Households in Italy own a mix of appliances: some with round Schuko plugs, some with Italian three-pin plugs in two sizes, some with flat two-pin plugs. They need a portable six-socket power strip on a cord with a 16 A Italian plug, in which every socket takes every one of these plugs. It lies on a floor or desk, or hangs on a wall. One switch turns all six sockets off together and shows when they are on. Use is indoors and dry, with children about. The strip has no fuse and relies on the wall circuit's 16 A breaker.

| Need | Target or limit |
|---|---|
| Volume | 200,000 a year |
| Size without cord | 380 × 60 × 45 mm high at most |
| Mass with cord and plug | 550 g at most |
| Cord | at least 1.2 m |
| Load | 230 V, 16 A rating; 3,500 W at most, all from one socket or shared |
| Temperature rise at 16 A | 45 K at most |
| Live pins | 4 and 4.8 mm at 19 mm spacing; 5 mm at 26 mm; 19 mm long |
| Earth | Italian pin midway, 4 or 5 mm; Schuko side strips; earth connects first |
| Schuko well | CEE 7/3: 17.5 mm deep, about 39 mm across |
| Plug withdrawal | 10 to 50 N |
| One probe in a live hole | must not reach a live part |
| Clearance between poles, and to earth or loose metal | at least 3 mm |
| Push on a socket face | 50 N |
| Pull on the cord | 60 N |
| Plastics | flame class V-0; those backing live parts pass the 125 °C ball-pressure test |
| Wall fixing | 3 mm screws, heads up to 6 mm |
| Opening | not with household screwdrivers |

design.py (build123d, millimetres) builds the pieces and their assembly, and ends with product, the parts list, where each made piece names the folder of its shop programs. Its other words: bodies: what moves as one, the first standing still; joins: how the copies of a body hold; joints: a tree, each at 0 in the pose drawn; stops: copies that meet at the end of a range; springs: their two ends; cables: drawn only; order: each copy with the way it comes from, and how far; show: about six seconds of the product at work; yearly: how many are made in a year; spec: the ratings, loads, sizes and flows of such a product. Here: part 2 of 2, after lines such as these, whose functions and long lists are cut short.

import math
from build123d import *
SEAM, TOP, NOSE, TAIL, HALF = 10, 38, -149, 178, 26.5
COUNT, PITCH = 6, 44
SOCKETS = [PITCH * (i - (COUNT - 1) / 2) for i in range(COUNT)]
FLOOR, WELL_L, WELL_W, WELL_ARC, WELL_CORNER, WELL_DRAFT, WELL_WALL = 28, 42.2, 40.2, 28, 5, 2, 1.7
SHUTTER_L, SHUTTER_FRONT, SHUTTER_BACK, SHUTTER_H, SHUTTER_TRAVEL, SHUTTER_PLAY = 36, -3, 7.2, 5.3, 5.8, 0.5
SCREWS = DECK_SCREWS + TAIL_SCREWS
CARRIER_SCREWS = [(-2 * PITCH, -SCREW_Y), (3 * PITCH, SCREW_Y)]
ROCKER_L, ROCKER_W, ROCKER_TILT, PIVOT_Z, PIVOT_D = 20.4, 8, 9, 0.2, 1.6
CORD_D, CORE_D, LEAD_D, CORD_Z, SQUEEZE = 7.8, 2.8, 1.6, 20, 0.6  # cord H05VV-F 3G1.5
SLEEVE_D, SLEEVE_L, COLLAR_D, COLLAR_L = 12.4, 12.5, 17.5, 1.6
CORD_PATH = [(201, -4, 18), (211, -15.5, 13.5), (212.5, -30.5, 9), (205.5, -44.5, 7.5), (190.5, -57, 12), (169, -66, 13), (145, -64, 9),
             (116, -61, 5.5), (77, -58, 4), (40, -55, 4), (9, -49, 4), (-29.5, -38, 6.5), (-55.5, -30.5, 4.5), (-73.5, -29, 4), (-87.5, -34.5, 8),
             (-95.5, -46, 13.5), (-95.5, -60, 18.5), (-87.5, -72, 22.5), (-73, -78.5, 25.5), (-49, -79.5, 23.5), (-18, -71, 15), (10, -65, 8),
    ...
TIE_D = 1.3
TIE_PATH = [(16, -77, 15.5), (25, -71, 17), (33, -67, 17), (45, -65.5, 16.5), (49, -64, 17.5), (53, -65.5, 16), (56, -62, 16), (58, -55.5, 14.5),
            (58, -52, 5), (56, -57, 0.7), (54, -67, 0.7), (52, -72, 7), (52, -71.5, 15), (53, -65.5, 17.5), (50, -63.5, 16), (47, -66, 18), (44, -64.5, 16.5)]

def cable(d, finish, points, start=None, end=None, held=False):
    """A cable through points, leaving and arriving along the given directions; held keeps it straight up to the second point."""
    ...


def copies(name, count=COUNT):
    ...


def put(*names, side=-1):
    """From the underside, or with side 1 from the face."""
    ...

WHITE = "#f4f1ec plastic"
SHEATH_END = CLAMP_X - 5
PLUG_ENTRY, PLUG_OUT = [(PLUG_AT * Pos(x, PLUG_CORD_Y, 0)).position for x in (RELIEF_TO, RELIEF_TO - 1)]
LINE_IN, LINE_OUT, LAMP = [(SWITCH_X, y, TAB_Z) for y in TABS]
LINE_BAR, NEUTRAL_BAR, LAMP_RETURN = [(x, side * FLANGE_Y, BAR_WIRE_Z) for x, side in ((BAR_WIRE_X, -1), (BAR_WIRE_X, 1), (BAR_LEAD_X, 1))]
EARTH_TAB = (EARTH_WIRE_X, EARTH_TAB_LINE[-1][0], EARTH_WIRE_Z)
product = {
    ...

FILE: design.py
    # The plug is reversible and the switch breaks one core. There is no fuse: all is rated for the wall circuit's 16 A breaker.
    "cables": [  # the cord; its line, neutral and earth cores, the earth slackest; the switched link; the lamp's lead, round the outside of the neutral bar
        cable(CORD_D, WHITE, [(SHEATH_END, 0, CORD_Z), (TAIL + SLEEVE_L - 4, 0, CORD_Z), *CORD_PATH, PLUG_ENTRY], end=PLUG_ENTRY - PLUG_OUT, held=True),
        cable(CORE_D, "brown plastic", [(SHEATH_END, -1.5, CORD_Z), (157.5, -3.5, 15), (154, -4, 10), (149.5, -3.5, 12), LINE_IN], start=(-1, 0, 0), end=(0, -1, 0)),
        cable(CORE_D, "blue plastic", [(SHEATH_END, 1.5, CORD_Z), (157.5, 3.5, 15), (152, 3.5, 9.5), (142, 3, 11), (134, 4, 12), (128.5, 7.5, 11.5), NEUTRAL_BAR], start=(-1, 0, 0), end=(0, 1, 0)),
        cable(CORE_D, "#8fbf26 plastic", [(SHEATH_END, 0, CORD_Z - 1.5), (158.5, 0, 11), (155, -2, 5), (146, -5.5, 4.5), (139, -4, 5), (138, 2, 7), EARTH_TAB], start=(-1, 0, 0), end=(0, 1, 0)),
        cable(CORE_D, "brown plastic", [LINE_OUT, (144.5, -3.5, 15.5), (135, -7.5, 11.5), (129.5, -9.3, 11.2), LINE_BAR], start=(0, -1, 0), end=(0, -1, 0)),
        cable(LEAD_D, "blue plastic", [LAMP, (145, 3.5, 15.5), (140.5, 7, 15), (137.5, 14, 12), (132, 17, 10), (125, 17, 10.5), LAMP_RETURN], start=(0, -1, 0), end=(0, -1, 0)),
        cable(TIE_D, "white plastic", TIE_PATH),  # a bought twist tie of coated wire, which carries no current
    ],
    "order": [  # the contact set is built and tested as one closed unit before the shell goes on
        {"group": "earth set", "steps": [{"put": ["Earth bar-1"]}, put(*copies("Earth clip"))]},
        *[{"group": f"sprung shutter {i + 1}", "steps": [{"put": [shutter]}, {"put": [spring], "path": [[0, 3, 0], [0, 0, 20]]}]}
          for i, (shutter, spring) in enumerate(zip(copies("Shutter"), copies("Shutter spring")))],
        {"group": "top", "steps": [{"put": ["Upper shell-1"]}, put("Switch housing-1", "Switch rocker-1")]},
        {"put": ["Contact carrier-1"]},
        put(*copies("Live bar", 2)),
        *[put(f"@sprung shutter {i + 1}", side=1) for i in range(COUNT)],
        put(*copies("Socket insert"), side=1),
        put("@earth set"),
        put("@top", side=1),
        put(*copies("Carrier screw", len(CARRIER_SCREWS))),
        {"put": ["Plug body-1", *copies("Plug live pin", 2), "Plug earth pin-1", *copies("Plug pin sleeve", 2)], "from": [0, 0, 1], "travel": 45},
        put("Cord sleeve-1"),  # threaded on the cord first; the cores are soldered before the clamp goes on
        put("Cord clamp-1"),
        put(*copies("Clamp screw", 2)),
        put("Base-1"),
        put(*copies("Case screw", len(SCREWS))),
    ],
    "show": [
        {"move": {f"shutter {i + 1}": SHUTTER_TRAVEL for i in range(COUNT)}, "seconds": 1},
        {"move": {"switch": 2 * ROCKER_TILT}, "seconds": 0.8},
        {"light": True, "seconds": 2},
        {"light": False, "move": {"switch": 0}, "seconds": 0.8},
        {"move": {f"shutter {i + 1}": 0 for i in range(COUNT)}, "seconds": 1},
    ],
    "spec": {"volts": 230, "watts": 3500, "ip": 20,
             "loads": [{"on": "Socket insert-3", "newtons": 50, "way": [0, 0, -1], "at": [SOCKETS[2], 0, FLOOR]},  # a plug pushed home on its face
                       {"on": "Cord clamp-1", "newtons": 60, "way": [1, 0, 0]}]},  # a pull on the cord
}
